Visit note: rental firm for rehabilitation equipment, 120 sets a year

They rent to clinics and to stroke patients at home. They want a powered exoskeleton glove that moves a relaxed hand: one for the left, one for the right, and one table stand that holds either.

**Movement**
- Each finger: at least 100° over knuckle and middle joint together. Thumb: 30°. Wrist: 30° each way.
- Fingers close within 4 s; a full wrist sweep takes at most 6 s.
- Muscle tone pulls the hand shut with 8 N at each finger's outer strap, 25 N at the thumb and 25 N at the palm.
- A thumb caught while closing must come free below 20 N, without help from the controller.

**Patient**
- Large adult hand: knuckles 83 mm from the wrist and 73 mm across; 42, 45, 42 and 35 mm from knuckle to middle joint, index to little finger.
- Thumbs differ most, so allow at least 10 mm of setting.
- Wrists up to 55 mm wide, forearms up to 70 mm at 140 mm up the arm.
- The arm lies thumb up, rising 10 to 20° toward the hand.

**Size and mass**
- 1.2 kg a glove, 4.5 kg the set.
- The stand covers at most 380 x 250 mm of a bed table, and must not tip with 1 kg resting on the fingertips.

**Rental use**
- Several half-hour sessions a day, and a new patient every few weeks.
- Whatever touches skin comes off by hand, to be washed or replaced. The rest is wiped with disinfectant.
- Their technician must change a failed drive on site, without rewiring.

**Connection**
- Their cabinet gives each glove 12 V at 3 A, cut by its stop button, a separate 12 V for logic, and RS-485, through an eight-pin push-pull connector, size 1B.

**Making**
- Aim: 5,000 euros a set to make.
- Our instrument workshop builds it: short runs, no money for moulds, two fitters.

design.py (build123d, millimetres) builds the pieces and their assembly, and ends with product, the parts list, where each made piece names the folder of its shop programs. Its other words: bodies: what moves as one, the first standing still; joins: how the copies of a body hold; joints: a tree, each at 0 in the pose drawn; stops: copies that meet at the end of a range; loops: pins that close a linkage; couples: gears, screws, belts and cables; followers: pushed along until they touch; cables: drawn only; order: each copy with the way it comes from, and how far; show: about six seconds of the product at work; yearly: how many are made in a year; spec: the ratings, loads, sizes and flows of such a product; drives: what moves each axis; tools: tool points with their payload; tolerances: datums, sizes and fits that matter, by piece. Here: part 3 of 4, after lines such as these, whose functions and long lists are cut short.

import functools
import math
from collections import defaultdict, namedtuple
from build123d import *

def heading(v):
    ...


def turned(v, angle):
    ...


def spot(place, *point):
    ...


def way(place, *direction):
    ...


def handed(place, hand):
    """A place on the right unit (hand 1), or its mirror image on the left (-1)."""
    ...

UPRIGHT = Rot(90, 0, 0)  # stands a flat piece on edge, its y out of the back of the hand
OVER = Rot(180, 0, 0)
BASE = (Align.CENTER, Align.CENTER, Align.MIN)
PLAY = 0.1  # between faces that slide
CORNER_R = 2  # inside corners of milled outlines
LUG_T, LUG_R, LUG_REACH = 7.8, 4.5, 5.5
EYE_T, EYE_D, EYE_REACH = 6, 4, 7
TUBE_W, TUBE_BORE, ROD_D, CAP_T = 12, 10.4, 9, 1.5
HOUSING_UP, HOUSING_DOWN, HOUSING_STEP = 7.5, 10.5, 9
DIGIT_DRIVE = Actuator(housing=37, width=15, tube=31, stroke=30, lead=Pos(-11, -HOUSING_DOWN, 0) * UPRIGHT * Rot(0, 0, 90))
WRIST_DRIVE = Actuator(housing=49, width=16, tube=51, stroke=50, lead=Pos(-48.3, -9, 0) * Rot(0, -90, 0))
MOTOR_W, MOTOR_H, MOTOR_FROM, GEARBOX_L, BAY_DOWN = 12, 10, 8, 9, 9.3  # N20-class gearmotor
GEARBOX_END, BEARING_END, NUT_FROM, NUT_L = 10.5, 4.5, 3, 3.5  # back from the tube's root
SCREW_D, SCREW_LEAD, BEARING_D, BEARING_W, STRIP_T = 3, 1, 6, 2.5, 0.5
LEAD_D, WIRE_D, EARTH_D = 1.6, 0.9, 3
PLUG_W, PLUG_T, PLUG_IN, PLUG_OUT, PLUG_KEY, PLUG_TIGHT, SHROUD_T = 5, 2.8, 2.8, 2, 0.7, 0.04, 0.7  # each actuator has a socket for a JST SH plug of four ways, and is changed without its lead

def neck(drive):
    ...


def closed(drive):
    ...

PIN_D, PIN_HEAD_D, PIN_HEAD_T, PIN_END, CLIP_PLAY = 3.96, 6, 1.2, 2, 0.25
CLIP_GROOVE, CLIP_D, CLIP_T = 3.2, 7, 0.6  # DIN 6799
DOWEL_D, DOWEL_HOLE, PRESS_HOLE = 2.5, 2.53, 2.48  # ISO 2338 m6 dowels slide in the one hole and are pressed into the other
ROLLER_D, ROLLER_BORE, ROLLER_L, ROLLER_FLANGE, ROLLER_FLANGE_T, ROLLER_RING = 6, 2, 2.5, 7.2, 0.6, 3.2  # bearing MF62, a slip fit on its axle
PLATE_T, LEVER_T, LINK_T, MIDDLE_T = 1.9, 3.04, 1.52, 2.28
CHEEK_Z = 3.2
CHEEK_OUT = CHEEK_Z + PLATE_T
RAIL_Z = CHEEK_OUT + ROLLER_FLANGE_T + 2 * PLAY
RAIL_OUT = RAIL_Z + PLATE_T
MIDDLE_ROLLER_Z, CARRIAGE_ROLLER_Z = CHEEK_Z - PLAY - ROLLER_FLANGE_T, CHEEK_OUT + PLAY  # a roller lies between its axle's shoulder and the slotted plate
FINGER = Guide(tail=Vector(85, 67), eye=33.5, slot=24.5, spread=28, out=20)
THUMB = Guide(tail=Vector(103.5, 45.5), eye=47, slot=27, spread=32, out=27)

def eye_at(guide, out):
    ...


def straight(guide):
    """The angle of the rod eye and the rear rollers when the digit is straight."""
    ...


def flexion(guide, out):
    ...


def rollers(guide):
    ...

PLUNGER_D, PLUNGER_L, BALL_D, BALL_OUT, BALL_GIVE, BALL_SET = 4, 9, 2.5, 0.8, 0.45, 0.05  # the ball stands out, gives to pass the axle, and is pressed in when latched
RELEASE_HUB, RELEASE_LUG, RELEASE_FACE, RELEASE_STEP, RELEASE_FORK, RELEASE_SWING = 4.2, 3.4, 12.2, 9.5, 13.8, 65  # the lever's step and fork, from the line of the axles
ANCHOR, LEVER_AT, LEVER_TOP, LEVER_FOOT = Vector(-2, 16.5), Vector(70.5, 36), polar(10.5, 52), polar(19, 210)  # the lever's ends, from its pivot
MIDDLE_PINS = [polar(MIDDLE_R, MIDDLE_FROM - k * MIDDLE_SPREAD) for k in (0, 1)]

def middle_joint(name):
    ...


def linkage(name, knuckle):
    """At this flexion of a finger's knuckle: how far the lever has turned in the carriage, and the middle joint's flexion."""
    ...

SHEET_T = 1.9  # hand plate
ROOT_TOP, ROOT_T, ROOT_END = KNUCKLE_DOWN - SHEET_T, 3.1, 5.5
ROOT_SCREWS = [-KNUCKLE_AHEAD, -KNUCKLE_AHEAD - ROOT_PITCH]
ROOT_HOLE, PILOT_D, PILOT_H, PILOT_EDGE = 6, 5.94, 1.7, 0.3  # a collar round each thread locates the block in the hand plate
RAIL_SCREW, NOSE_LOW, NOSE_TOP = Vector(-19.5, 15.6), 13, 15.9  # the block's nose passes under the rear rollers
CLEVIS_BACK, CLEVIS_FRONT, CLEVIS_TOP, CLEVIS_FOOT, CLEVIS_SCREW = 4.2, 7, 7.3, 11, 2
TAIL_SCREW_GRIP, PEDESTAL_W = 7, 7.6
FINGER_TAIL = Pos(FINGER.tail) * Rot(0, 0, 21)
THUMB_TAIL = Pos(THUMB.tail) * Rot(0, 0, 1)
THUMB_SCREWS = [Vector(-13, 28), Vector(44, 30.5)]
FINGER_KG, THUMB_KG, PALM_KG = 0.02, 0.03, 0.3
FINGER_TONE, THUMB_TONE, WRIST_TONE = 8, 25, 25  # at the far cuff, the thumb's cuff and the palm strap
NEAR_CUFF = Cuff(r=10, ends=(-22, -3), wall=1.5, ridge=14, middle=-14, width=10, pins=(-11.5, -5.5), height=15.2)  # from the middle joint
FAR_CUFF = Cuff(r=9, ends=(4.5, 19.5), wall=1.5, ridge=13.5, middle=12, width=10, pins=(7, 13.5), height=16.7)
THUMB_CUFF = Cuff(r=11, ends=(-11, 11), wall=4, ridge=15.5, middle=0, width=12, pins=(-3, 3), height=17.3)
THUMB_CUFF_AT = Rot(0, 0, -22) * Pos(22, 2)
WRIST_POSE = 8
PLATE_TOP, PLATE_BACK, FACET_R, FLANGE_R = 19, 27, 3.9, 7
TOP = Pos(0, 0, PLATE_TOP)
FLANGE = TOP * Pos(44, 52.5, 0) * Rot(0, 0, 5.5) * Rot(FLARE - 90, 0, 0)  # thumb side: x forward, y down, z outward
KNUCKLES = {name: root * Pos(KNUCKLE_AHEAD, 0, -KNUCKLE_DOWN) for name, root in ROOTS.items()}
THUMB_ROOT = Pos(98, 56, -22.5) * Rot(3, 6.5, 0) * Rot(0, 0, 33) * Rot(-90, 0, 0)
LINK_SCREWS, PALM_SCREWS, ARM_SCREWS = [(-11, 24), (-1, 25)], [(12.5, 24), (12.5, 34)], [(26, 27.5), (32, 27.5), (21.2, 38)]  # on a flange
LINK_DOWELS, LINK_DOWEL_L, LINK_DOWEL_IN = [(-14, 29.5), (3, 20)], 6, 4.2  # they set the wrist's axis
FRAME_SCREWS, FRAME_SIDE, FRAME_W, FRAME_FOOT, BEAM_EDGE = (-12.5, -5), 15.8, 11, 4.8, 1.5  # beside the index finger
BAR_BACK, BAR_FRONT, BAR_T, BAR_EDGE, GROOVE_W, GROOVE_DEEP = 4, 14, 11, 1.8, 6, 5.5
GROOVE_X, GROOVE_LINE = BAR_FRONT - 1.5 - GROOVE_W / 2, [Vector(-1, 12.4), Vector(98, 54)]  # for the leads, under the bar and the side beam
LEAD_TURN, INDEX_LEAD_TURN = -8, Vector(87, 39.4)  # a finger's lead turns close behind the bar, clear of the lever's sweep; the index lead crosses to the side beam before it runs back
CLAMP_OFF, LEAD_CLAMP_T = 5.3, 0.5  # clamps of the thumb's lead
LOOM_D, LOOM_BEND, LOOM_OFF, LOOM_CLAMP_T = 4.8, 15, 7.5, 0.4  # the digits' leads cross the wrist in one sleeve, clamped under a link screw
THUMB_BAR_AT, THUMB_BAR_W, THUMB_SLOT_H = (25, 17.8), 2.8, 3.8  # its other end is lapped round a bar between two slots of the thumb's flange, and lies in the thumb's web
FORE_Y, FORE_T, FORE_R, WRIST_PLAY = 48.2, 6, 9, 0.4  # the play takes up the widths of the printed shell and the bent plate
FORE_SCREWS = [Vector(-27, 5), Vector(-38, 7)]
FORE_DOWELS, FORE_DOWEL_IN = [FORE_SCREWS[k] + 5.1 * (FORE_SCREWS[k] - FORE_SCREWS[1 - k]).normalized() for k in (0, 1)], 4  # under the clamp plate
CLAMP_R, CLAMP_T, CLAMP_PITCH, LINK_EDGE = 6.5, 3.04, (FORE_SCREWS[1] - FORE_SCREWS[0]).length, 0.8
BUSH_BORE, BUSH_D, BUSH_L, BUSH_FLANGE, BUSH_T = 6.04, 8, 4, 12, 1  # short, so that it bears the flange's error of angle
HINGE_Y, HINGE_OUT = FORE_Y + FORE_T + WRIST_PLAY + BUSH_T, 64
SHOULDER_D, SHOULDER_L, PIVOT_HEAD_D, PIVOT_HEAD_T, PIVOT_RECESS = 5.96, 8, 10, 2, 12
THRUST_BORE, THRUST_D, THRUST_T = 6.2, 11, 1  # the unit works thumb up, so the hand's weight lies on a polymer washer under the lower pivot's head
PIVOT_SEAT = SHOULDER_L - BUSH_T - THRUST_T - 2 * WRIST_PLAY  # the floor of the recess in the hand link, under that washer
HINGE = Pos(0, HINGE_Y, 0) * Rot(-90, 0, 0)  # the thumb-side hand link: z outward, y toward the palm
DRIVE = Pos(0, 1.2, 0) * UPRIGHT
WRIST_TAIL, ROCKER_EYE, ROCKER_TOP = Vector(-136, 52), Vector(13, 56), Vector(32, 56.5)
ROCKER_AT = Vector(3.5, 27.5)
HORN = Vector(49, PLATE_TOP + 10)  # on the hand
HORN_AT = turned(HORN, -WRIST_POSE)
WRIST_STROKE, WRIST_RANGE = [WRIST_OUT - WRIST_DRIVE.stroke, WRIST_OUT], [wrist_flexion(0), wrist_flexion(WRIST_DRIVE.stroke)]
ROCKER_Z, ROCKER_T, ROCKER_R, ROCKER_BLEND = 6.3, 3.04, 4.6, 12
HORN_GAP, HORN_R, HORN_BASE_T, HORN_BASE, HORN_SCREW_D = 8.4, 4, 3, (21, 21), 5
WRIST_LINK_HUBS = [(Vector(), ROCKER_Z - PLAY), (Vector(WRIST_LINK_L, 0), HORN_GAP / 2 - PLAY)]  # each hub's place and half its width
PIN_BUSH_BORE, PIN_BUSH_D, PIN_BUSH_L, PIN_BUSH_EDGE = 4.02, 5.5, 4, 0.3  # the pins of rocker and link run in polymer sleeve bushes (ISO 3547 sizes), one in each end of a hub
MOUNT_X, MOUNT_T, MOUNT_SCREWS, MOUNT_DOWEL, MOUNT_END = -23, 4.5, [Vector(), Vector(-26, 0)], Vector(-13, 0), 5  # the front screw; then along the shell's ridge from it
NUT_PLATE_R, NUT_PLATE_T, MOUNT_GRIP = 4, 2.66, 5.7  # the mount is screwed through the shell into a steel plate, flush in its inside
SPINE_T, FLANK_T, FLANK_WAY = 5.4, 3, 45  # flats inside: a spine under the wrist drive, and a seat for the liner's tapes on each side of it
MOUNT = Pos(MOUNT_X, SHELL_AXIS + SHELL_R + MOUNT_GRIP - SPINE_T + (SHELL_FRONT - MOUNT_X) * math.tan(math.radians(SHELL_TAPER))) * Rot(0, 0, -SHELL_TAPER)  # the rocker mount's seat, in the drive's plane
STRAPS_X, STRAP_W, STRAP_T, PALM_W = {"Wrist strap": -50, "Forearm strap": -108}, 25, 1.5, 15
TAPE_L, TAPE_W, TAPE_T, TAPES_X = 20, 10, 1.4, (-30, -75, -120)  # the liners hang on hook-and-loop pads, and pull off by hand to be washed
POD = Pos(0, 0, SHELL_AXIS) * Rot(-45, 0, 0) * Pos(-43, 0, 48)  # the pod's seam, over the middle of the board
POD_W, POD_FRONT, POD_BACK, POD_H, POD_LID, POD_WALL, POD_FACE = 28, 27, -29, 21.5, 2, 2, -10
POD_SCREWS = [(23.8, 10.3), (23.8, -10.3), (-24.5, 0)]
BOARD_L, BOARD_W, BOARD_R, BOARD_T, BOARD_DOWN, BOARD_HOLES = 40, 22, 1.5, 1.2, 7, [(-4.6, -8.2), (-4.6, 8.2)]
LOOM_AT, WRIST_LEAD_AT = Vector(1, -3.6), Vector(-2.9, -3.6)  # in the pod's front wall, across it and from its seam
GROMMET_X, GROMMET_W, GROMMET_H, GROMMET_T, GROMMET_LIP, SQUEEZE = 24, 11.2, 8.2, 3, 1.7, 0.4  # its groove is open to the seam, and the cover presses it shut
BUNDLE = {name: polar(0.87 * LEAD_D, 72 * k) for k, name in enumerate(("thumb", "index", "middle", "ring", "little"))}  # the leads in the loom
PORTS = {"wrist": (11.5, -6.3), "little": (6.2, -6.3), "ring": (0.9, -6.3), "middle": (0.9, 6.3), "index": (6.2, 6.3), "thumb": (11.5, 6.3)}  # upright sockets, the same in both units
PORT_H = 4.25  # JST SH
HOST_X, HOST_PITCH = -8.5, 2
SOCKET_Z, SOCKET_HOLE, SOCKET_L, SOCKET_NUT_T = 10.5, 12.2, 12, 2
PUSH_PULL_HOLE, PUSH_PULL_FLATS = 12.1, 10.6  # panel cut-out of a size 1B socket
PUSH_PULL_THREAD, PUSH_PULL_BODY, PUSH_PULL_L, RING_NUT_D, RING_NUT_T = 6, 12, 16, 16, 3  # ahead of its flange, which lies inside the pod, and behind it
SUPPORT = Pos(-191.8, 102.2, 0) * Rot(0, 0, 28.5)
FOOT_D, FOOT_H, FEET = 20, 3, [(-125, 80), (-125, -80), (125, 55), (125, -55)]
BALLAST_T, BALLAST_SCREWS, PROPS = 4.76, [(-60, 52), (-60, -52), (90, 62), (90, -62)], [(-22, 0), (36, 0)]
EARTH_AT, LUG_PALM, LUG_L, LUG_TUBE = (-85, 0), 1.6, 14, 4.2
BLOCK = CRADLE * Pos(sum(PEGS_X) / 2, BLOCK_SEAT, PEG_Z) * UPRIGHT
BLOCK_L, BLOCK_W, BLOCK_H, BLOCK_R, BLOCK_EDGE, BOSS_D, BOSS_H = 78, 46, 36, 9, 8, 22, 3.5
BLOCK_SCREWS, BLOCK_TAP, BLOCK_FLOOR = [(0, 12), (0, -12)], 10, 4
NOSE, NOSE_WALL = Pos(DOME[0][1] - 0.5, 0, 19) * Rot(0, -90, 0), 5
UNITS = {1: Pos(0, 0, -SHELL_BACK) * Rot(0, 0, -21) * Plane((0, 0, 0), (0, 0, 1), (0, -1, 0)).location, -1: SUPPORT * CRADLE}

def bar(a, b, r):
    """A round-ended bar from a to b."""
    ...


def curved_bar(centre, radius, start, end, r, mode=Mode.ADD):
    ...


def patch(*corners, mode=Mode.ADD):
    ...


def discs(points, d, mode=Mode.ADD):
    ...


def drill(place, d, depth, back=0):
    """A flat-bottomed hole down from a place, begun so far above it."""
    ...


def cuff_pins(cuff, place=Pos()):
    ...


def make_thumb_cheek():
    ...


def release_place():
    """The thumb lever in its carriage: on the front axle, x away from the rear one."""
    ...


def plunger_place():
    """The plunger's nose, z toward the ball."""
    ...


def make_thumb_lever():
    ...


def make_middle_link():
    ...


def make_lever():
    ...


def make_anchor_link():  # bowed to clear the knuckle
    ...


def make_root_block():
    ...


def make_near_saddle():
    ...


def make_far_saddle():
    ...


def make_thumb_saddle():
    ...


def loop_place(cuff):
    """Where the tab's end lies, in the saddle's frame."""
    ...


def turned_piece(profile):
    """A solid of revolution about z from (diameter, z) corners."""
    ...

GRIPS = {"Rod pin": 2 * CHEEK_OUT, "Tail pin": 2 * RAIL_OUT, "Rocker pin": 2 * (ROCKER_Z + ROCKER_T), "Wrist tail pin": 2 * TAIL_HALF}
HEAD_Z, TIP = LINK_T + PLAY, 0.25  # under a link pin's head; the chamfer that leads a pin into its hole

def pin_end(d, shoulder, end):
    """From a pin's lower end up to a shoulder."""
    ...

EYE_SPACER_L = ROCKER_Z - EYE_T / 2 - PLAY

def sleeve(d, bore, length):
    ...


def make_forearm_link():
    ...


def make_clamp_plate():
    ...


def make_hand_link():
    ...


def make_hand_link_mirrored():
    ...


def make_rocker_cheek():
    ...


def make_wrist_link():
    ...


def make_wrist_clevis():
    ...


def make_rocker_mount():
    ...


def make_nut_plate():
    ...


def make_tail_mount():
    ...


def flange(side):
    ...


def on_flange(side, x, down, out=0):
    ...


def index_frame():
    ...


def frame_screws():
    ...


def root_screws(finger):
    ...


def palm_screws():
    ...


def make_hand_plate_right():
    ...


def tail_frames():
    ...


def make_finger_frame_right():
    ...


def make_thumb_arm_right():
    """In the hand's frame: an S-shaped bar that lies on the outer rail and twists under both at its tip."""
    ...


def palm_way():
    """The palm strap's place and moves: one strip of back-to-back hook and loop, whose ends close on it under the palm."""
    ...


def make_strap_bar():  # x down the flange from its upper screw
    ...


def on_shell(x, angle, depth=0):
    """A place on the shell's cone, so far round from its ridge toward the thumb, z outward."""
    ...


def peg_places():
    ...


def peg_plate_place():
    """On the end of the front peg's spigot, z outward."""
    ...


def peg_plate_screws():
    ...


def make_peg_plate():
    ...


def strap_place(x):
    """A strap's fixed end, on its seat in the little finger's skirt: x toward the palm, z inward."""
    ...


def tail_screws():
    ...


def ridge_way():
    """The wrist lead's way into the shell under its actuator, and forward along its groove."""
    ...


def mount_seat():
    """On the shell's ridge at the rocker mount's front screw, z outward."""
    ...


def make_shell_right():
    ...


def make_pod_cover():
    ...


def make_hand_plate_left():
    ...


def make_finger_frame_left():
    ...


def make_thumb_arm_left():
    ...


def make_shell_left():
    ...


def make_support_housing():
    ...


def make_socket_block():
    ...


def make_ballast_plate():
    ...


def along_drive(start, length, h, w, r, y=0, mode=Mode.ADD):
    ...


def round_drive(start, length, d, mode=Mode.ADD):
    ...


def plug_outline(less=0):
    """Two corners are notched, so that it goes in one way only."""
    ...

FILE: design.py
def actuator_housing(drive):
    """Motor housing with the tail lug, and rooms for gearmotor, servo board, bearing and nut."""
    front, back = neck(drive), MOTOR_FROM - 1.3
    with BuildPart() as housing:
        along_drive(LUG_REACH, drive.housing - HOUSING_STEP, HOUSING_UP + HOUSING_DOWN, drive.width, 0.8, (HOUSING_UP - HOUSING_DOWN) / 2)
        along_drive(front - HOUSING_STEP, HOUSING_STEP, 2 * HOUSING_UP, drive.width, 0.8)
        with BuildSketch():
            bar(Vector(), Vector(-LUG_REACH + 1, 0), LUG_R)
            Circle(EYE_D / 2 + 0.02, mode=Mode.SUBTRACT)
        extrude(amount=LUG_T / 2, both=True)
        along_drive(back, front - GEARBOX_END - back, BAY_DOWN + MOTOR_H / 2, MOTOR_W, 0.2, (MOTOR_H / 2 - BAY_DOWN) / 2, Mode.SUBTRACT)
        round_drive(front - GEARBOX_END, GEARBOX_END, BEARING_D, Mode.SUBTRACT)
        along_drive(front - NUT_FROM - 0.5, NUT_FROM + 0.5, TUBE_BORE, TUBE_BORE, 0.3, mode=Mode.SUBTRACT)
        with BuildSketch(Plane(drive.lead)):  # socket of the lead
            Rectangle(PLUG_W + 2 * SHROUD_T, PLUG_T + 2 * SHROUD_T)
        extrude(amount=-PLUG_IN)
        extrude(Plane(drive.lead) * plug_outline(PLUG_TIGHT), amount=-PLUG_IN, mode=Mode.SUBTRACT)
        for x in (-LUG_REACH - 2, HOUSING_STEP + 2 - front):  # heads of the case screws
            for y in (HOUSING_UP - 2, 2 - HOUSING_DOWN):
                for side in (Pos(), OVER):
                    drill(Pos(x, y, 0) * side * Pos(0, 0, drive.width / 2), 2, 0.5)
    return housing.part


def actuator_tube(drive):
    with BuildPart() as tube:
        along_drive(neck(drive), drive.tube, TUBE_W, TUBE_W, 0.8)
        along_drive(neck(drive), drive.tube, TUBE_BORE, TUBE_BORE, 0.3, mode=Mode.SUBTRACT)
        drill(Pos(4 - neck(drive) - drive.tube, 0, TUBE_W), 2.8, 2 * TUBE_W)
    return tube.part


def actuator_cap(drive):
    with BuildPart() as cap:
        along_drive(neck(drive) + drive.tube, CAP_T, TUBE_W, TUBE_W, 0.8)
        round_drive(neck(drive) + drive.tube, CAP_T, ROD_D + PLAY, Mode.SUBTRACT)
    return cap.part


def actuator_gearmotor(drive):
    gearbox = neck(drive) - GEARBOX_END - GEARBOX_L
    with BuildPart() as motor:
        along_drive(MOTOR_FROM, gearbox - MOTOR_FROM, MOTOR_H, MOTOR_W, 4)
        for k in (0, 0.5, 1):  # the three plates of the gearbox
            along_drive(gearbox + k * (GEARBOX_L - 0.8), 0.8, MOTOR_H, MOTOR_W, 0.5)
        round_drive(gearbox, GEARBOX_L, 8)
        round_drive(gearbox + GEARBOX_L, 2.5, SCREW_D)
    return motor.part


def actuator_board(drive):
    length = drive.housing - GEARBOX_END - 3
    with BuildPart() as board:
        along_drive(MOTOR_FROM, length, 0.8, MOTOR_W, 0.1, 2.1 - BAY_DOWN)
        for k in (0.25, 0.6):  # controller and H-bridge
            along_drive(MOTOR_FROM + k * length, 5, 1.2, 5, 0.1, 3 - BAY_DOWN)
    return board.part


def actuator_bearing(drive):  # MR63
    with BuildPart() as bearing:
        round_drive(neck(drive) - BEARING_END - BEARING_W, BEARING_W, BEARING_D)
        round_drive(neck(drive) - BEARING_END - BEARING_W, BEARING_W, SCREW_D + 0.04, Mode.SUBTRACT)
    return bearing.part


def actuator_potentiometer(drive):  # resistive strip on the tube's floor
    with BuildPart() as strip:
        along_drive(neck(drive) - NUT_FROM, drive.tube + NUT_FROM, STRIP_T, 6, 0.1, (STRIP_T - TUBE_BORE) / 2)
    return strip.part


def actuator_lead_screw(drive):
    start, hub = neck(drive) - GEARBOX_END + 0.2, GEARBOX_END - BEARING_END - BEARING_W - 0.25
    with BuildPart() as screw:
        round_drive(start, hub, BEARING_D - 1)
        round_drive(start, GEARBOX_END + drive.tube - 0.5, SCREW_D)
        round_drive(start, 2.5, SCREW_D + 0.04, Mode.SUBTRACT)
    return screw.part


def actuator_rod(drive):
    """Rod, nut and eye lie about the eye, at the origin."""
    length = drive.tube + CAP_T + NUT_FROM - NUT_L
    with BuildPart() as rod:
        round_drive(-EYE_REACH - length, length, ROD_D)
        round_drive(-EYE_REACH - length, length - 0.8, SCREW_D + 2, Mode.SUBTRACT)
    return rod.part


def actuator_nut(drive):
    start = neck(drive) - NUT_FROM - closed(drive)
    with BuildPart() as nut:
        along_drive(start, NUT_L, TUBE_BORE - STRIP_T - PLAY, TUBE_BORE - PLAY, 0.5, STRIP_T / 2)
        round_drive(start, NUT_L, SCREW_D + 0.04, Mode.SUBTRACT)
    return nut.part


def actuator_eye(drive):
    with BuildPart() as eye:
        with BuildSketch():
            bar(Vector(), Vector(EYE_REACH - LUG_R, 0), LUG_R - 0.3)
            patch((0, -3), (EYE_REACH, -3), (EYE_REACH, 3), (0, 3))
            Circle(EYE_D / 2 + 0.02, mode=Mode.SUBTRACT)
        extrude(amount=EYE_T / 2, both=True)
    return eye.part


def make_roller():
    shield, edge = [(ROLLER_RING, 0), (ROLLER_RING, 0.2), (ROLLER_D - 1, 0.2), (ROLLER_D - 1, 0)], 0.15
    return turned_piece([(ROLLER_BORE, 0), *shield, (ROLLER_FLANGE, 0), (ROLLER_FLANGE, ROLLER_FLANGE_T), (ROLLER_D, ROLLER_FLANGE_T), (ROLLER_D, ROLLER_L - edge), (ROLLER_D - 2 * edge, ROLLER_L),
                         *[(d, ROLLER_L - z) for d, z in shield[::-1]], (ROLLER_BORE, ROLLER_L)])


def make_plunger_body():
    with BuildPart() as body:
        add(turned_piece([(0, -PLUNGER_L), (PLUNGER_D - 0.6, -PLUNGER_L), (PLUNGER_D, 0.3 - PLUNGER_L), (PLUNGER_D, -0.4), (PLUNGER_D - 0.8, 0), (BALL_D - 0.05, 0), (BALL_D - 0.05, -0.15),
                          (BALL_D + PLAY, -0.15), (BALL_D + PLAY, -0.6 * PLUNGER_L), (0, -0.6 * PLUNGER_L)]))
        with Locations((0, 0, -PLUNGER_L)):
            Box(2 * PLUNGER_D, 0.6, 1.4, mode=Mode.SUBTRACT)
    return body.part


def make_plunger_ball():
    with BuildPart() as ball:
        with Locations((0, 0, BALL_OUT - BALL_SET - BALL_D / 2)):
            Sphere(BALL_D / 2)
    return ball.part


def make_dowel(length):
    return turned_piece([(0, 0), (DOWEL_D - 2 * TIP, 0), (DOWEL_D, TIP), (DOWEL_D, length - TIP), (DOWEL_D - 2 * TIP, length), (0, length)])


def make_clip():
    with BuildPart() as clip:
        with BuildSketch():
            Circle(CLIP_D / 2)
            Circle(CLIP_GROOVE / 2, mode=Mode.SUBTRACT)
            patch((0, 1.35), (-CLIP_D, 2.6), (-CLIP_D, -2.6), (0, -1.35), mode=Mode.SUBTRACT)
        extrude(amount=CLIP_T)
    return clip.part


def make_screw(kind, d, length):
    head_d, head_t, key = {"ISO7380": (1.9 * d, 0.55 * d, {2.5: 1.5, 3: 2, 4: 2.5}.get(d)), "ISO10642": (2.24 * d, 0, {3: 2, 4: 2.5, 5: 3}.get(d)), "ISO4762": (3.8, 2, 1.5)}[kind]
    with BuildPart() as screw:
        with BuildSketch(Plane.XZ):
            with BuildLine():
                shank = [(0, head_t), (0, -length), (0.38 * d, -length), (d / 2, 0.12 * d - length)]
                if kind == "ISO7380":
                    Polyline((0.38 * d, head_t), *shank, (d / 2, 0), (head_d / 2, 0), (head_d / 2, 0.08 * d))
                    RadiusArc((head_d / 2, 0.08 * d), (0.38 * d, head_t), -1.2 * d)
                elif kind == "ISO10642":
                    Polyline(*shank, (d / 2, -0.62 * d), (head_d / 2, 0), close=True)
                else:
                    Polyline(*shank, (d / 2, 0), (head_d / 2, 0), (head_d / 2, head_t), close=True)
            make_face()
        revolve(axis=Axis.Z)
        with BuildSketch(Plane.XY.offset(head_t)):
            RegularPolygon(key / 2, 6, major_radius=False)
        extrude(amount=-0.35 * d, mode=Mode.SUBTRACT)
    return screw.part


def make_insert(d, length):
    return turned_piece([(d, 0), (d + 1, 0), (d + 1, -length), (d, -length)])


def make_tape():
    with BuildPart() as tape:
        with BuildSketch():
            RectangleRounded(TAPE_L, TAPE_W, CORNER_R)
        extrude(amount=-TAPE_T)
    return tape.part


def make_bush():
    return turned_piece([(BUSH_BORE, BUSH_T), (BUSH_FLANGE, BUSH_T), (BUSH_FLANGE, 0), (BUSH_D, 0), (BUSH_D, BUSH_T - BUSH_L + 0.5), (BUSH_D - 0.6, BUSH_T - BUSH_L), (BUSH_BORE, BUSH_T - BUSH_L)])


def make_pin_bush():
    return turned_piece([(PIN_BUSH_BORE, -PIN_BUSH_L), *pin_end(PIN_BUSH_D, 0, -PIN_BUSH_L), (PIN_BUSH_BORE, 0)])


def make_thrust_washer():
    return sleeve(THRUST_D, THRUST_BORE, THRUST_T)

def make_pivot_screw():
    top = SHOULDER_L + PIVOT_HEAD_T
    with BuildPart() as screw:
        add(turned_piece([(0, top), (PIVOT_HEAD_D - 0.8, top), (PIVOT_HEAD_D, top - 0.4), (PIVOT_HEAD_D, SHOULDER_L), (SHOULDER_D, SHOULDER_L), (SHOULDER_D, 0), (5, 0), (5, 0.5 - FORE_T), (4, -FORE_T), (0, -FORE_T)]))
        with BuildSketch(Plane.XY.offset(top)):
            RegularPolygon(1.5, 6, major_radius=False)
        extrude(amount=-2.5, mode=Mode.SUBTRACT)
    return screw.part


def make_unit_socket():  # push-pull socket, size 1B, mounted from behind its panel: M12 x 1 with two flats above z = 0; flange, body and solder cups below
    with BuildPart() as socket:
        add(turned_piece([(9, PUSH_PULL_THREAD), (11, PUSH_PULL_THREAD), (12, PUSH_PULL_THREAD - 0.5), (12, 0), (14, 0), (14, -2), (10.5, -2), (10.5, -PUSH_PULL_BODY), (6, -PUSH_PULL_BODY),
                          (6, -PUSH_PULL_L), (0, -PUSH_PULL_L), (0, -4), (9, -4)]))
        with Locations(*((0, side * (PUSH_PULL_FLATS / 2 + 1 - PLAY / 2)) for side in (1, -1))):
            Box(12, 2, PUSH_PULL_THREAD, align=BASE, mode=Mode.SUBTRACT)
    return socket.part


def make_ring_nut():  # M12 x 1, slotted for a pin spanner
    with BuildPart() as nut:
        add(turned_piece([(12, 0), (RING_NUT_D, 0), (RING_NUT_D, RING_NUT_T - 0.3), (RING_NUT_D - 0.6, RING_NUT_T), (12, RING_NUT_T)]))
        with Locations((0, 0, RING_NUT_T)):
            Box(RING_NUT_D + 1, 2, 2.4, mode=Mode.SUBTRACT)
    return nut.part


def make_earth_socket():  # M12 x 1
    return turned_piece([(9, 2.5), (15.4, 2.5), (17, 1.5), (17, 0), (12, 0), (12, 3 - SOCKET_L), (9.5, 3 - SOCKET_L), (9.5, -SOCKET_L), (0, -SOCKET_L), (0, -7), (9, -7)])


def cable_clamp(d, off, t, width, hole):
    r = d / 2 + 0.1
    with BuildPart() as clamp:
        with BuildSketch():
            Circle(width / 2)
            Rectangle(width, off, align=(Align.CENTER, Align.MIN))
            Circle(hole / 2, mode=Mode.SUBTRACT)
        extrude(amount=t)
        with BuildSketch(Plane.YZ):
            curved_bar(Vector(off, r + t), r + t / 2, -88, 170, t / 2 - 0.01)
        extrude(amount=width / 2 - 0.1, both=True)
    return clamp.part


def make_lead_clamp():
    return cable_clamp(LEAD_D, CLAMP_OFF, LEAD_CLAMP_T, 6, 3.2)


def make_loom_clamp():
    return cable_clamp(LOOM_D - 0.2, LOOM_OFF, LOOM_CLAMP_T, 8, 4.3)


def make_earth_lug():
    with BuildPart() as lug:
        with BuildSketch():
            Circle(4)
            patch((0, -4), (LUG_L / 2 + 1, -1.5), (LUG_L / 2 + 1, 1.5), (0, 4))
            Circle(2.15, mode=Mode.SUBTRACT)
        extrude(amount=LUG_PALM)
        with BuildSketch(Plane.YZ.offset(LUG_L)):
            discs([(0, LUG_TUBE / 2 + 0.05)], LUG_TUBE)
        extrude(amount=-LUG_L / 2)
    return lug.part


def make_socket_nut():
    with BuildPart() as nut:
        with BuildSketch():
            RegularPolygon(7, 6, major_radius=False)
            Circle(6, mode=Mode.SUBTRACT)
        extrude(amount=SOCKET_NUT_T)
    return nut.part


def make_foot():
    return turned_piece([(0, 0), (FOOT_D, 0), (FOOT_D - 2, -FOOT_H), (0, -FOOT_H)])


# ---------------------------------------------------------------- where each copy goes

PLACES, BODIES = defaultdict(list), defaultdict(list)
JOINS, JOINTS, STOPS, FOLLOWERS, LOOPS, COUPLES, DRIVES, TOOLS, LOADS, CABLES = ([] for _ in range(10))
SIDES, BASES = {1: "right", -1: "left"}, {1: "right forearm", -1: "ground"}


def put(piece, place, body):
    PLACES[piece].append(place)
    BODIES[body].append(name := f"{piece}-{len(PLACES[piece])}")
    return name


def step(copies, place, direction=(0, 0, 1), travel=25):
    return {"put": [copies] if isinstance(copies, str) else copies, "from": way(place, *direction), "travel": travel}


def fit(piece, place, body, steps, travel=25, seats=(), how="glue"):
    """A screw, pin or insert that goes in along its own axis, and is joined to its seats."""
    steps.append(step(name := put(piece, place, body), place, travel=travel))
    JOINS.extend([name, other, how] for other in seats)
    return name


def insert(piece, place, body, steps, travel, nylon):
    fit(piece, place, body, steps, travel, [nylon], "press")


def bush_hub(place, half, body, steps, hub):
    for side in (Pos(), OVER):
        fit("Pin bush", place * side * Pos(0, 0, half), body, steps, 8, [hub], "press")  # sold oversize for an H7 seat; drawn at its fitted size


def hang_liner(piece, base, seats, body, steps, direction, travel):
    """Of each pad, the hook half is stuck to its seat (place, copy) and the loop half is sewn to the liner, which comes off where they part; both are listed with the seat"""
    pads = [put("Hook and loop pad", place, body) for place, _ in seats]
    steps += [step(pad, place, (0, 0, -1), 8) for pad, (place, _) in zip(pads, seats)]
    steps.append(step(liner := put(piece, base, body), base, direction, travel))
    for pad, (_, seat) in zip(pads, seats):
        JOINS.extend([[pad, seat, "glue"], [pad, liner, "sew"]])


def group(name, steps, place, direction, travel):
    return [{"group": name, "steps": steps}, step(f"@{name}", place, direction, travel)]


def hinge(name, on, moves, place, span=None):
    """About a digit's axis; flexion counts positive."""
    JOINTS.append({"name": name, "type": "hinge", "on": on, "moves": moves, "at": place.position, "axis": way(place, 0, 0, -1)} | ({"range": span} if span else {}))


def close_loop(a, b, place):
    LOOPS.append({"between": [a, b], "at": place.position, "axis": way(place, 0, 0, 1)})


def clip_pin(piece, place, body, steps):
    grip = GRIPS[piece]
    fit(piece, place * Pos(0, 0, grip / 2), body, steps, grip + 4)
    steps.append(step(put("E clip", place * Pos(0, 0, -grip / 2 - CLIP_PLAY - 0.05 - CLIP_T), body), place, (1, 0, 0), 6))


def lying(tail, eye):
    """An actuator's place between its two pins, with the housing's belly toward the wearer."""
    return Pos(tail) * Rot(0, 0, heading(tail - eye)) * (Pos() if tail.X > eye.X else OVER)


def actuator(kind, name, on, frame, tail, eye, travel, newtons, speed):
    """The parts of a bought actuator, and the plug of its lead; the slide counts the rod drawn in."""
    case, drive = frame * lying(tail, eye), {"Digit": DIGIT_DRIVE, "Wrist": WRIST_DRIVE}[kind]
    rod = case * Pos(-(tail - eye).length, 0, 0)
    parts = {p: put(f"{kind} actuator {p}", case, f"{name} motor") for p in ("housing", "tube", "cap", "gearmotor", "board", "bearing", "potentiometer")}
    parts |= {"lead screw": put(f"{kind} actuator lead screw", case, f"{name} screw")} | {p: put(f"{kind} actuator {p}", rod, f"{name} rod") for p in ("nut", "rod", "eye")}
    hinge(f"{name} motor swing", on, f"{name} motor", case)
    hinge(f"{name} lead screw", f"{name} motor", f"{name} screw", case * Rot(0, 90, 0))
    JOINTS.append({"name": f"{name} stroke", "type": "slide", "on": f"{name} motor", "moves": f"{name} rod", "at": rod.position, "axis": way(case, 1, 0, 0), "range": travel})
    COUPLES.append({"follows": f"{name} lead screw", "drive": f"{name} stroke", "ratio": 360 / SCREW_LEAD, "between": [parts["lead screw"], parts["nut"]], "unit": True})
    DRIVES.append({"joint": f"{name} stroke", "by": [parts["housing"], parts["rod"]], "rated": newtons, "peak": 1.4 * newtons, "speed": speed})  # the peak is an estimate
    built = [{"put": list(parts.values())}]
    fit("Lead plug", case * drive.lead, f"{name} motor", built, 5, [parts["housing"]], "press")  # held by the friction of its contacts and ribs
    return {"group": f"{name} actuator", "steps": built}, case


def cable(d, corners, finish="black rubber", cores=4):
    """A cable through corners (body, point), each rounded to a little over three diameters, or to a radius that is its third item."""
    ways = [(b[1] - a[1]).normalized() for a, b in zip(corners, corners[1:])]
    through = [[*corners[0][:2], ways[0]]]
    for (body, at, *radius), before, after in zip(corners[1:], ways, ways[1:]):
        reach = max(max([3.3 * d, *radius]) * math.tan(math.radians(before.get_angle(after)) / 2), d)
        through += [[body, at - before * reach, before], [body, at + after * reach, after]]
    CABLES.append({"d": d, "cores": cores, "finish": finish, "through": [*through, [*corners[-1][:2], ways[-1]]]})


def cuff_loop(piece, place, cuff, body, steps):
    """The strap is drawn through its saddle until its hole drops over the pip; it is opened by its tab, and changed between patients."""
    steps.append({"put": [put(piece, place * loop_place(cuff), body)], "in_place": "threaded"})


def cuff_load(name, saddle_copy, place, kg, newtons):
    TOOLS.append({"on": saddle_copy, "at": place.position, "payload_kg": kg})
    if name.endswith(("index", "thumb")):  # the other fingers bear the same, on nearly the same module
        LOADS.append({"on": saddle_copy, "newtons": newtons, "way": way(place, 0, -1, 0), "at": place.position})


def roller_pair(place, z, body, axles, steps, side):
    """The rollers on one side of two axles; each inner ring stops on a shoulder, and the slotted plate keeps the flange in."""
    steps.append(step([put("Guide roller", place * Pos(at) * (Pos() if side > 0 else OVER) * Pos(0, 0, z), body) for at in axles], place, (0, 0, side), 10))


def close_carriage(cheek, carriage, guide, saddle_piece, saddle_at, cuff, body, steps, pins=(), between=()):
    """Two cheeks are pressed onto the axles and any further pins, with a saddle between them on two dowels; between: the steps of what turns on an axle."""
    first = put(cheek, carriage * Pos(0, 0, -CHEEK_OUT), body)
    steps.append(step(first, carriage, (0, 0, -1), 8) if steps else {"put": [first]})
    pins = [*pins, *(fit("Carriage axle", carriage * Pos(at), body, steps, 10) for at in rollers(guide))]
    steps += [*between, step(held := put(saddle_piece, saddle_at, body), saddle_at, (0, -1, 0), 12)]
    steps.append(step(second := put(cheek, carriage * Pos(0, 0, CHEEK_Z), body), carriage, travel=8))
    pins += [fit("Short dowel", saddle_at * Pos(at.X, at.Y, -5), body, steps, 12) for at in cuff_pins(cuff)]
    JOINS.extend([pin, plate, "press"] for pin in pins for plate in (first, second))
    for side in (1, -1):
        roller_pair(carriage, CARRIAGE_ROLLER_Z, body, rollers(guide), steps, side)
    return held


def digit_drive(name, hand, frame, tail, guide, carriage, driven, steps):
    """Tail clevis and actuator, between the rails; driven: the body that takes the rod's eye."""
    clevis = put("Tail clevis", frame * tail, hand)
    parts, case = actuator("Digit", name, hand, frame, guide.tail, eye_at(guide, guide.out), [guide.out - DIGIT_DRIVE.stroke, guide.out], 43, 12)
    steps += [parts, step(f"@{name} actuator", case, (0, 1, 0), 30), step(clevis, frame * tail, (1, 0, 0), 15)]
    clip_pin("Tail pin", frame * tail, hand, steps)
    eye = carriage * Pos(eye_at(guide, DIGIT_DRIVE.stroke)) * Rot(0, 0, straight(guide))
    clip_pin("Rod pin", eye, driven, steps)
    close_loop(f"{name} rod", driven, eye)
    bent = flexion(guide, guide.out)
    hinge(f"{name} knuckle", hand, f"{name} carriage", frame, [-bent, flexion(guide, 0) - bent])


def finger(name, size, hand, frame):
    """One finger module, built aside; returns its steps and its root block."""
    knuckle = flexion(FINGER, FINGER.out)
    swing, bent = linkage(size, knuckle)
    cheek, pusher = (f"{size.capitalize()} finger {piece}" for piece in ("cheek", "push link")) if size in ("middle", "little") else ("Finger cheek", "Push link")
    body, outer = f"{name} carriage", f"{name} middle link"
    carriage = frame * Rot(0, 0, -knuckle)
    joint = carriage * Pos(middle_joint(size))
    middle = joint * Rot(0, 0, -bent)
    lever = carriage * Pos(LEVER_AT) * Rot(0, 0, swing)
    top, foot = (LEVER_AT + turned(end, swing) for end in (LEVER_TOP, LEVER_FOOT))
    root, pushed = turned(ANCHOR, knuckle), middle_joint(size) + turned(MIDDLE_PINS[1], -bent)

    steps = [{"put": [link := put("Middle link", middle * Pos(0, 0, -MIDDLE_T - PLAY), outer)]}]
    steps.append(step(far := put("Far saddle", middle, outer), middle, travel=15))
    for at in cuff_pins(FAR_CUFF):
        fit("Link pin", middle * Pos(at), outer, steps, 8, [link], "press")
    steps.append(step(put(pusher, carriage * Pos(foot) * Rot(0, 0, heading(pushed - foot)), f"{name} push link"), frame, travel=8))
    for at in MIDDLE_PINS:
        fit("Middle axle", middle * Pos(at), outer, steps, 10, [link], "press")
    steps.append(step(arm := put("Lever", lever * Pos(0, 0, -LEVER_T - PLAY), f"{name} lever"), frame, (0, 0, -1), 8))
    steps.append(step(put("Anchor link", carriage * Pos(root) * Rot(0, 0, heading(top - root)), f"{name} anchor link"), frame, travel=8))
    for at in (foot, top):
        fit("Link pin", carriage * Pos(at), f"{name} lever", steps, 8, [arm], "press")
    pivot = fit("Lever pin", carriage * Pos(LEVER_AT), body, steps, 12)
    for side in (1, -1):
        roller_pair(middle, MIDDLE_ROLLER_Z, outer, MIDDLE_PINS, steps, side)

    close_carriage(cheek, carriage, FINGER, "Near saddle", joint, NEAR_CUFF, body, steps, [pivot])
    steps.append(step(block := put("Root block", frame, hand), frame, (-1, -0.3, 0), 15))
    fit("Long dowel", frame * Pos(ANCHOR.X, ANCHOR.Y, -8), hand, steps, 18, [block], "press")
    for side, z in ((1, RAIL_Z), (-1, -RAIL_OUT)):
        steps.append(step(put("Finger rail", frame * Pos(0, 0, z), hand), frame, (0, 0, side), 8))
        fit("Rail screw", frame * Pos(RAIL_SCREW) * (Pos() if side > 0 else OVER) * Pos(0, 0, RAIL_OUT), hand, steps, 8)
    digit_drive(name, hand, frame, FINGER_TAIL, FINGER, carriage, body, steps)
    cuff_loop("Near loop", joint, NEAR_CUFF, body, steps)
    cuff_loop("Far loop", middle, FAR_CUFF, outer, steps)

    hinge(f"{name} middle joint", body, outer, middle, [-bent, linkage(size, flexion(FINGER, 0))[1] - bent])
    hinge(f"{name} lever pivot", body, f"{name} lever", lever)
    hinge(f"{name} anchor pivot", hand, f"{name} anchor link", frame * Pos(ANCHOR))
    hinge(f"{name} push pivot", f"{name} lever", f"{name} push link", carriage * Pos(foot))
    close_loop(f"{name} anchor link", f"{name} lever", carriage * Pos(top))
    close_loop(f"{name} push link", outer, carriage * Pos(pushed))
    cuff_load(name, far, middle * Pos(FAR_CUFF.middle, FAR_CUFF.r, 0), FINGER_KG, FINGER_TONE)
    return steps, block


def thumb(name, hand, frame):
    body, carriage = f"{name} carriage", frame * Rot(0, 0, -flexion(THUMB, THUMB.out))
    steps, pivot, lever = [], carriage * release_place(), f"{name} lever"
    nose = pivot * plunger_place()
    parts = [{"put": [arm := put("Thumb lever", pivot, lever)]}, step([put("Plunger body", nose, lever), ball := put("Plunger ball", nose, f"{name} ball")], nose, (0, 0, -1), 20)]
    cuff = close_carriage("Thumb cheek", carriage, THUMB, "Thumb saddle", carriage * THUMB_CUFF_AT, THUMB_CUFF, body, steps, between=group(lever, parts, pivot, (0, 0, 1), 14))
    axle = f"Carriage axle-{len(PLACES['Carriage axle']) - 1}"  # the rear one
    hinge(f"{name} release", body, lever, pivot, [0, RELEASE_SWING])
    JOINTS[-1] |= {"holds_by": [ball, axle], "after": {f"{name} knuckle": -flexion(THUMB, THUMB.out)}}  # it swings furthest when the thumb is held straight
    JOINTS.append({"name": f"{name} ball", "type": "slide", "on": lever, "moves": f"{name} ball", "at": nose.position, "axis": way(nose, 0, 0, -1), "range": [-BALL_SET, BALL_OUT - BALL_SET]})
    FOLLOWERS.append({"joint": f"{name} ball", "between": [ball, axle], "toward": -1})
    STOPS.append({"joint": f"{name} release", "at": 0, "between": [arm, axle]})
    for side, z in ((1, RAIL_Z), (-1, -RAIL_OUT)):
        steps.append(step(put("Thumb rail", frame * Pos(0, 0, z), hand), frame, (0, 0, side), 8))
    for at, direction in zip(THUMB_SCREWS, ((-1, 0, 0), (0, -1, 0))):
        steps.append(step(put("Rail spacer", frame * Pos(at.X, at.Y, -RAIL_Z), hand), frame, direction, 9))
    digit_drive(name, hand, frame, THUMB_TAIL, THUMB, carriage, lever, steps)
    for joint in JOINTS:  # the thumb follows its rod while the lever is latched
        if joint["name"] in (f"{name} stroke", f"{name} knuckle"):
            joint["after"] = {f"{name} release": 0}
    cuff_loop("Thumb loop", carriage * THUMB_CUFF_AT, THUMB_CUFF, body, steps)
    cuff_load(name, cuff, carriage * THUMB_CUFF_AT * Pos(0, THUMB_CUFF.r, 0), THUMB_KG, THUMB_TONE)
    return steps


def hand_unit(s):
    """Hand plate with frame, digits, hand links and pads; returns its steps."""
    side, hand = SIDES[s], f"{SIDES[s]} hand"
    base = UNITS[s] * Rot(0, WRIST_POSE, 0)
    at = lambda place: base * handed(place, s)
    steps = [{"put": [plate := put(f"Hand plate {side}", base, hand)]}]

    modules = {name: at(knuckle) * UPRIGHT for name, knuckle in KNUCKLES.items()}
    tapes = []
    for name, module in modules.items():
        parts, block = finger(f"{side} {name}", name, hand, module)
        steps += [{"group": f"{side} {name}", "steps": parts}, {"put": [f"@{side} {name}"], "path": [way(module, 0, -PILOT_H - 0.3, 0), way(module, 50, -2.5, 0)]}]
        tapes.append((module * Pos(ROOT_SCREWS[1] - ROOT_END + TAPE_L / 2, ROOT_TOP - ROOT_T) * Rot(-90, 0, 0), block))
        if name == "middle":
            steps.append(step(put("Wrist clevis", at(DRIVE * Pos(HORN.X, PLATE_TOP, 0) * Rot(-90, 0, 0)) * UPRIGHT, hand), base))
        for place in root_screws(name):
            fit(*(("Clevis screw", at(place * Pos(0, 0, HORN_BASE_T))) if name == "middle" else ("Root screw", at(place))), hand, steps)
    parts = [{"put": [frame := put(f"Finger frame {side}", base, hand)]}]
    for place in frame_screws():
        insert("Short insert", at(place * Pos(0, 0, -SHEET_T)), hand, parts, 8, frame)
    steps += [{"group": f"{side} frame", "steps": parts}, {"put": [f"@{side} frame"], "path": [way(base, 3.5, 0, -7), way(base, 60, 12 * s, 0)]}]
    for place in frame_screws():
        fit("Frame screw", at(place), hand, steps)
    for module in modules.values():
        fit("Tail screw", module * FINGER_TAIL * Pos(CLEVIS_SCREW, -CLEVIS_FOOT - TAIL_SCREW_GRIP, 0) * UPRIGHT, hand, steps, 13)

    module = at(THUMB_ROOT) * UPRIGHT
    parts = [{"put": [arm := put(f"Thumb arm {side}", base, hand)]}]
    for place in ARM_SCREWS:
        insert("Long insert", at(on_flange(1, *place) * OVER), hand, parts, 10, arm)
    rails = [module * Pos(p) * (OVER if s > 0 else Pos()) for p in THUMB_SCREWS]
    for place in rails:
        insert("Short insert", place * Pos(0, 0, -RAIL_OUT), hand, parts, 8, arm)
    parts += [{"group": f"{side} thumb", "steps": thumb(f"{side} thumb", hand, module)}, {"put": [f"@{side} thumb"], "path": [way(module, 0, 0, -s), way(module, 0, 8, 0), way(module, 0, 0, -40 * s)]}]
    for place, up in zip(rails, (1, -1)):
        fit("Lead clamp", place * Rot(0, 0, 90 + 90 * up * s) * Pos(0, 0, RAIL_OUT), hand, parts, 8)
        fit("Thumb screw", place * Pos(0, 0, RAIL_OUT + LEAD_CLAMP_T), hand, parts)
    fit("Tail screw", module * THUMB_TAIL * Pos(CLEVIS_SCREW, -CLEVIS_FOOT - TAIL_SCREW_GRIP, 0) * UPRIGHT, hand, parts, 16)
    steps += group(f"{side} thumb arm", parts, at(FLANGE), (0, 0, 1), 40)
    for place in ARM_SCREWS:
        fit("Mount screw", at(on_flange(1, *place, -SHEET_T) * OVER), hand, steps, 12)

    for k in (1, -1):
        place = at(handed(HINGE, k))
        parts = [{"put": [link := put("Hand link" if k == s else "Hand link mirrored", place, hand)]}]
        fit("Wrist bush", place * OVER, hand, parts, 10, [link], "press")  # sold oversize for an H7 seat; drawn at its fitted size
        for p in LINK_DOWELS:
            fit("Link dowel", at(on_flange(k, *p, LINK_DOWEL_IN) * OVER), hand, parts, 10, [link], "press")
        steps += group(f"{side} hand link {k}", parts, at(flange(k)), (0, 0, 1), 20)
        seats = [at(on_flange(k, *p, -SHEET_T) * OVER) for p in LINK_SCREWS]
        if k > 0:
            fit("Loom clamp", seats[0] * Rot(0, 0, 90 - 90 * s), hand, steps, 12)
        fit(*(("Loom screw", seats[0] * Pos(0, 0, LOOM_CLAMP_T)) if k > 0 else ("Link screw", seats[0])), hand, steps, 12)
        fit("Link screw", seats[1], hand, steps, 12)
    holes = [at(place) for place in palm_screws()]
    fit("Strap bar", holes[0] * Rot(0, 0, -90 * s) * Pos(0, 0, -SHEET_T) * OVER, hand, steps, 10)
    for hole in holes:
        fit("Strap screw", hole, hand, steps, 10)
    hang_liner(f"Hand liner {side}", base, tapes, hand, steps, (0, 0, -1), 70)
    steps.append({"put": [put("Palm strap", at(palm_way()[0]), hand)], "in_place": "threaded"})
    LOADS.append({"on": plate, "newtons": WRIST_TONE, "way": way(base, 0, 0, -1), "at": spot(base * TOP, spot(FLANGE, *THUMB_BAR_AT, 0).X, 0, -SHEET_T)})
    TOOLS.append({"on": plate, "at": spot(base * TOP, HORN.X, 0, -SHEET_T), "payload_kg": PALM_KG})
    return steps


def wiring(s):
    """Each actuator's four-core lead to its socket on the board, and the wires from the pod's socket."""
    side = SIDES[s]
    forearm, hand = BASES[s], f"{side} hand"
    on = lambda body, place, *points: [(body, spot(UNITS[s] * Rot(0, 0 if body == forearm or "wrist" in body else WRIST_POSE, 0), p.X, s * p.Y, p.Z)) for p in (spot(place, *q) for q in points)]

    def into_pod(name, lane):
        (x, y), z = PORTS[name], BOARD_T - BOARD_DOWN + PORT_H + LEAD_D / 2
        rise = [(BOARD_L / 2 - 5, lane.X, z), (x + 4, lane.X, z)] if x < 10 else []
        return on(forearm, POD, (BOARD_L / 2 - 0.5, lane.X, lane.Y), *rise, (x, s * y, z))

    def loom(lane):
        """From ahead of the clamp, in a bow of slack over the wrist, to the pod; lane: a lead's place in the bundle."""
        down, out, shift = LINK_SCREWS[0][1] - LOOM_OFF - lane.Y, lane.X - SHEET_T - LOOM_CLAMP_T - LOOM_D / 2, LOOM_AT + lane
        bow = on(hand, FLANGE, (-23, down, out)) + on(forearm, Pos(), (7, 42, 32)) + on(forearm, POD, (POD_FRONT + 8, shift.X, shift.Y))
        return on(hand, FLANGE, (-4, down, out)) + [(*corner, LOOM_BEND) for corner in bow]

    cable(LOOM_D, loom(Vector()) + on(forearm, POD, (BOARD_L / 2 + 1, LOOM_AT.X, LOOM_AT.Y)), "black fabric", 20)  # braided sleeve
    frames, beam = tail_frames(), index_frame() * Pos(0, 0, -FRAME_SIDE)
    for k, name in enumerate(("little", "ring", "middle", "index")):
        across_, down = (-0.85, 0.85)[k % 2], (1.3, 3)[k // 2]  # its place in the bundle
        slot = GROOVE_X + across_, GROOVE_DEEP - CLEVIS_FOOT - BAR_T - down, 0
        under = -CLEVIS_FOOT - BAR_T - 2.5
        outlet = KNUCKLES[name] * UPRIGHT * lying(FINGER.tail, eye_at(FINGER, FINGER.out)) * DIGIT_DRIVE.lead
        corners = on(f"{side} {name} motor", outlet, (0, 0, PLUG_OUT)) + on(hand, frames[k], (LEAD_TURN, under, 0))
        if name == "index":
            corners += on(hand, beam, (INDEX_LEAD_TURN.X, INDEX_LEAD_TURN.Y, 1.6 - across_), (61, 38.4 - down, 1.6 - across_))
        else:
            corners += on(hand, frames[k], (slot[0], under, -6)) + on(hand, Pos(), tuple((spot(frames[k], *slot) + spot(frames[k + 1], *slot)) / 2))
            for frame in frames[k + 1:]:
                corners += on(hand, frame, slot)
            corners += on(hand, frames[-1], (*slot[:2], 1.6 - across_ - FRAME_SIDE))
        corners += on(hand, beam, (GROOVE_LINE[0].X, GROOVE_LINE[0].Y - down, 1.6 - across_), (-16, GROOVE_LINE[0].Y - down, 1.6 - across_))
        cable(LEAD_D, corners + loom(BUNDLE[name]) + into_pod(name, LOOM_AT + BUNDLE[name]))

    digit = THUMB_ROOT * UPRIGHT
    corners = on(f"{side} thumb motor", digit * lying(THUMB.tail, eye_at(THUMB, THUMB.out)) * DIGIT_DRIVE.lead, (0, 0, PLUG_OUT))
    (x0, y0, _), (x1, y1, _), z = THUMB_SCREWS[0] + Vector(0, CLAMP_OFF), THUMB_SCREWS[1] - Vector(0, CLAMP_OFF), -RAIL_OUT - LEAD_CLAMP_T - LEAD_D / 2 - 0.1
    corners += on(hand, digit, (92.6, 27.3, 0), (72, 27.9, -1), (60, 23.5, -4), (x1 + 9, y1 - 1.5, z), (x1 + 5, y1, z), (x1 - 6, y1, z), (x0 + 16, y0, z), (x0 - 8, y0, z))
    corners += on(hand, FLANGE, (13, 48, -4), (12, 17, -4.6))  # under the flange's edge, and up behind the liner
    cable(LEAD_D, corners + loom(BUNDLE["thumb"]) + into_pod("thumb", LOOM_AT + BUNDLE["thumb"]))

    corners = on(f"{side} wrist motor", DRIVE * lying(WRIST_TAIL, ROCKER_EYE) * WRIST_DRIVE.lead, (0, 0, PLUG_OUT)) + on(forearm, Pos(), *map(tuple, ridge_way()))
    cable(LEAD_D, corners + on(forearm, POD, (POD_FRONT + 6, WRIST_LEAD_AT.X, WRIST_LEAD_AT.Y)) + into_pod("wrist", WRIST_LEAD_AT))

    tail, low = POD_FACE + POD_WALL + PUSH_PULL_L, BOARD_T - BOARD_DOWN + 2.6
    for k, colour in enumerate(("red", "black", "orange", "green", "white")):  # 12 V for the motors, ground, 12 V for the logic, RS-485 A and B
        y = s * (k - 2) * HOST_PITCH
        cable(WIRE_D, on(forearm, POD, (tail, y / 2, SOCKET_Z), (tail + 4, y / 2, SOCKET_Z), (tail + 4, 0.6 * y, 1.5), (-2, y, 1.5), (HOST_X + 2, y, low), (HOST_X, y, low)), f"{colour} plastic", 1)


def unit(s):
    """One exoskeleton; returns its steps."""
    side, hand = SIDES[s], f"{SIDES[s]} hand"
    body, base = BASES[s], UNITS[s]
    at = lambda place: base * handed(place, s)
    steps = [{"put": [shell := put(f"Forearm shell {side}", base, body)]}]
    steps.append(step(tie := put("Peg plate", at(peg_plate_place()), body), at(peg_plate_place()), (0, 0, -1), 15))
    JOINS.append([tie, shell, "glue"])
    for place, head in zip(peg_places(), peg_plate_screws()):
        fit("Peg", at(place), body, steps, seats=[shell])
        fit("Peg screw", at(peg_plate_place() * head), body, steps, 16)
    for k in (1, -1):
        face = base * Pos(0, k * FORE_Y, 0) * UPRIGHT
        outward = Pos() if k < 0 else OVER
        for p in FORE_SCREWS:
            insert("Long insert", face * Pos(p) * outward, body, steps, 10, shell)
        steps.append(step(link := put("Forearm link", face * Pos(0, 0, -FORE_T if k > 0 else 0), body), face, (0, 0, -k)))
        for p in FORE_DOWELS:
            fit("Short dowel", face * Pos(p) * outward * Pos(0, 0, -FORE_DOWEL_IN), body, steps, 14, [link], "press")
        clamp = face * Pos(FORE_SCREWS[0]) * Rot(0, 0, heading(FORE_SCREWS[1] - FORE_SCREWS[0])) * outward * Pos(0, 0, FORE_T)
        fit("Clamp plate", clamp, body, steps)
        for x in (0, CLAMP_PITCH):
            fit("Clamp screw", clamp * Pos(x, 0, CLAMP_T), body, steps)

    drive = at(DRIVE * Rot(-90, 0, 0)) * UPRIGHT
    seat = at(mount_seat())
    parts = [{"put": [mount := put("Rocker mount", drive * MOUNT, body)]}]
    fit("Link dowel", seat * Pos(MOUNT_DOWEL) * Pos(0, 0, LINK_DOWEL_L + NUT_PLATE_T - MOUNT_GRIP + PLAY) * OVER, body, parts, 10, [mount], "press")
    bush_hub(drive * Pos(ROCKER_AT), ROCKER_Z - PLAY, body, parts, mount)
    steps += group(f"{side} rocker mount", parts, seat, (0, 0, 1), 25)
    steps.append(step(put("Nut plate", seat * Pos(0, 0, -MOUNT_GRIP), body), seat, (0, 0, -1), 15))
    for p in MOUNT_SCREWS:
        fit("Rocker mount screw", seat * Pos(p) * Pos(0, 0, MOUNT_T), body, steps)
    steps.append(step(put("Tail mount", drive * Pos(WRIST_TAIL), body), base))
    for place in tail_screws():
        fit("Tail mount screw", at(place), body, steps, 14)

    pod = at(POD)
    holes = [pod * Pos(x, y, -BOARD_DOWN) for x, y in BOARD_HOLES]
    for place in holes + [pod * Pos(*p) for p in POD_SCREWS]:
        insert("Small insert", place, body, steps, 14, shell)
    fit("Interface board", pod * Pos(0, 0, -BOARD_DOWN), body, steps)
    for place in holes:
        fit("Board screw", place * Pos(0, 0, BOARD_T), body, steps)

    steps += group(hand, hand_unit(s), base, (1, 0, 0), 60)
    for k in (1, -1):
        fit("Thrust washer", base * Pos(0, k * (HINGE_Y + PIVOT_SEAT), 0) * Rot(-90 * k, 0, 0), hand, steps)
        fit("Pivot screw", base * Pos(0, k * (FORE_Y + FORE_T), 0) * Rot(-90 * k, 0, 0), body, steps)

    name = f"{side} wrist"
    rocker, link = f"{name} rocker", f"{name} link"
    for z in (ROCKER_Z, -ROCKER_Z - ROCKER_T):
        steps.append(step(put("Rocker cheek", drive * Pos(ROCKER_AT.X, ROCKER_AT.Y, z), rocker), base, travel=40))
    clip_pin("Rocker pin", drive * Pos(ROCKER_AT), rocker, steps)
    along = drive * Pos(ROCKER_TOP) * Rot(0, 0, heading(HORN_AT - ROCKER_TOP))
    parts = [{"put": [strut := put("Wrist link", along, link)]}]
    for p, half in WRIST_LINK_HUBS:
        bush_hub(along * Pos(p), half, link, parts, strut)
    steps += group(link, parts, base, (0, 0, 1), 40)
    clip_pin("Rocker pin", drive * Pos(ROCKER_TOP), rocker, steps)
    clip_pin("Tail pin", drive * Pos(HORN_AT) * Rot(0, 0, 90), hand, steps)
    parts, _ = actuator("Wrist", name, body, drive, WRIST_TAIL, ROCKER_EYE, WRIST_STROKE, 80, 10)
    steps += [parts, step(f"@{name} actuator", base, travel=40)]
    steps.append(step([put("Eye spacer", drive * Pos(ROCKER_EYE.X, ROCKER_EYE.Y, z), rocker) for z in (ROCKER_Z - EYE_SPACER_L, -ROCKER_Z)], base))
    clip_pin("Rocker pin", drive * Pos(ROCKER_EYE), rocker, steps)
    clip_pin("Wrist tail pin", drive * Pos(WRIST_TAIL) * Rot(0, 0, 90), body, steps)
    hinge(name, body, hand, base * UPRIGHT, WRIST_RANGE)
    hinge(f"{name} rocker pivot", body, rocker, drive * Pos(ROCKER_AT))
    hinge(f"{name} link pivot", rocker, link, drive * Pos(ROCKER_TOP))
    close_loop(f"{name} rod", rocker, drive * Pos(ROCKER_EYE))
    close_loop(link, hand, drive * Pos(HORN_AT))
    wiring(s)

    # The leads are laid and plugged in while the pod is open and the liner is off.
    grommet = pod * Plane.YZ.offset(GROMMET_X).location * Rot(0, 90 - 90 * s, 0) * Pos(0, 0, -GROMMET_T / 2)
    steps.append(step(seal := put("Loom grommet", grommet, body), pod, travel=12))
    JOINS.append([seal, shell, "press"])
    socket = pod * Pos(POD_FACE + POD_WALL, 0, SOCKET_Z) * Rot(0, -90, 0)
    parts = [{"put": [put("Pod cover", pod, body)]}, {"put": [put("Unit socket", socket, body)], "path": [way(pod, PUSH_PULL_THREAD + 0.2, 0, 0), way(pod, 0, 0, -25)]}]
    fit("Ring nut", socket * Pos(0, 0, POD_WALL), body, parts, 8)
    steps += group(f"{side} pod", parts, pod, (0, 0, 1), 30)
    for p in POD_SCREWS:
        fit("Pod screw", pod * Pos(*p, POD_LID), body, steps)

    tapes = [(at(on_shell(x, k * FLANK_WAY, FLANK_T)), shell) for x in TAPES_X for k in (1, -1)]
    hang_liner("Forearm liner" if s > 0 else "Forearm liner mirrored", base, tapes, body, steps, (0, 0, -1), 60)
    for piece, x in STRAPS_X.items():
        steps.append({"put": [put(piece, at(strap_place(x)), body)], "in_place": "threaded"})
    return steps

def support():
    steps = [{"put": [housing := put("Support housing", SUPPORT, "ground")]}]
    for p in BALLAST_SCREWS:
        fit("Ballast insert", SUPPORT * Pos(*p, FOOT_H + BALLAST_T) * OVER, "ground", steps, 14, [housing])  # set in epoxy, since the resin doesn't melt
    fit("Socket block", SUPPORT * BLOCK, "ground", steps, 50)
    for p in BLOCK_SCREWS:
        fit("Block screw", SUPPORT * BLOCK * Pos(*p, -BLOCK_H - BLOCK_FLOOR) * OVER, "ground", steps, 14)
    fit("Earth socket", SUPPORT * NOSE, "ground", steps)
    steps.append({"put": [put("Socket nut", SUPPORT * NOSE * Pos(0, 0, -NOSE_WALL) * OVER, "ground")], "path": [way(SUPPORT, SOCKET_L, 0, 0), way(SUPPORT, 0, 0, -30)]})
    parts = [{"put": [plate := put("Ballast plate", SUPPORT * Pos(0, 0, FOOT_H), "ground")]}]
    lug = SUPPORT * Pos(*EARTH_AT, FOOT_H + BALLAST_T) * Rot(0, 0, 180)
    fit("Earth lug", lug, "ground", parts)
    fit("Earth screw", lug * Pos(0, 0, LUG_PALM), "ground", parts)
    ends = [spot(SUPPORT * NOSE, 0, 0, -SOCKET_L - k) for k in (0, 4.5)] + [spot(lug, LUG_L + k, 0, LUG_TUBE / 2) for k in (4.5, 0)]
    cable(EARTH_D, [("ground", p) for p in ends], "green plastic", 1)
    for p in FEET:
        parts.append(step(foot := put("Foot", SUPPORT * Pos(*p, FOOT_H), "ground"), SUPPORT, (0, 0, -1), 10))
        JOINS.append([foot, plate, "glue"])
    steps += group("ballast", parts, SUPPORT, (0, 0, -1), 20)
    for p in BALLAST_SCREWS:
        fit("Ballast screw", SUPPORT * Pos(*p, FOOT_H) * OVER, "ground", steps)
    return steps


ORDER = [*support(), *group("left unit", unit(-1), SUPPORT * BLOCK, (0, 0, 1), 40), *group("right unit", unit(1), Pos(), (0, 0, 1), 40)]
JOINTS.insert(0, {"name": "right unit", "type": "slide", "on": "ground", "moves": "right forearm", "at": UNITS[1].position, "axis": [0, 0, 1], "range": [0, 40], "loose": True})


def copies(piece, shape):
    return [place * shape for place in PLACES[piece]]


if __name__ == "__main__":
    assembly = Compound(children=[
        *copies("Support housing", make_support_housing()),  # Support housing
        *copies("Socket block", make_socket_block()),  # Socket block
        *copies("Ballast plate", make_ballast_plate()),  # Ballast plate
        *copies("Forearm shell left", make_shell_left()),  # Forearm shell left
        *copies("Forearm shell right", make_shell_right()),  # Forearm shell right
        *copies("Pod cover", make_pod_cover()),  # Pod cover
        *copies("Finger frame left", make_finger_frame_left()),  # Finger frame left
        *copies("Finger frame right", make_finger_frame_right()),  # Finger frame right
        *copies("Thumb arm left", make_thumb_arm_left()),  # Thumb arm left
        *copies("Thumb arm right", make_thumb_arm_right()),  # Thumb arm right
        *copies("Near saddle", make_near_saddle()),  # Near saddle
        *copies("Far saddle", make_far_saddle()),  # Far saddle
        *copies("Thumb saddle", make_thumb_saddle()),  # Thumb saddle
        *copies("Hand plate left", make_hand_plate_left()),  # Hand plate left
        *copies("Hand plate right", make_hand_plate_right()),  # Hand plate right
        *copies("Forearm link", make_forearm_link()),  # Forearm link
        *copies("Clamp plate", make_clamp_plate()),  # Clamp plate
        *copies("Hand link", make_hand_link()),  # Hand link
        *copies("Hand link mirrored", make_hand_link_mirrored()),  # Hand link mirrored
        *copies("Rocker mount", make_rocker_mount()),  # Rocker mount
        *copies("Nut plate", make_nut_plate()),  # Nut plate
        *copies("Peg plate", make_peg_plate()),  # Peg plate
        *copies("Tail mount", make_tail_mount()),  # Tail mount
        *copies("Rocker cheek", make_rocker_cheek()),  # Rocker cheek
        *copies("Wrist link", make_wrist_link()),  # Wrist link
        *copies("Wrist clevis", make_wrist_clevis()),  # Wrist clevis
        *copies("Root block", make_root_block()),  # Root block
        *copies("Thumb cheek", make_thumb_cheek()),  # Thumb cheek
        *copies("Thumb lever", make_thumb_lever()),  # Thumb lever
        *copies("Strap bar", make_strap_bar()),  # Strap bar
        *copies("Middle link", make_middle_link()),  # Middle link
        *copies("Lever", make_lever()),  # Lever
        *copies("Anchor link", make_anchor_link()),  # Anchor link
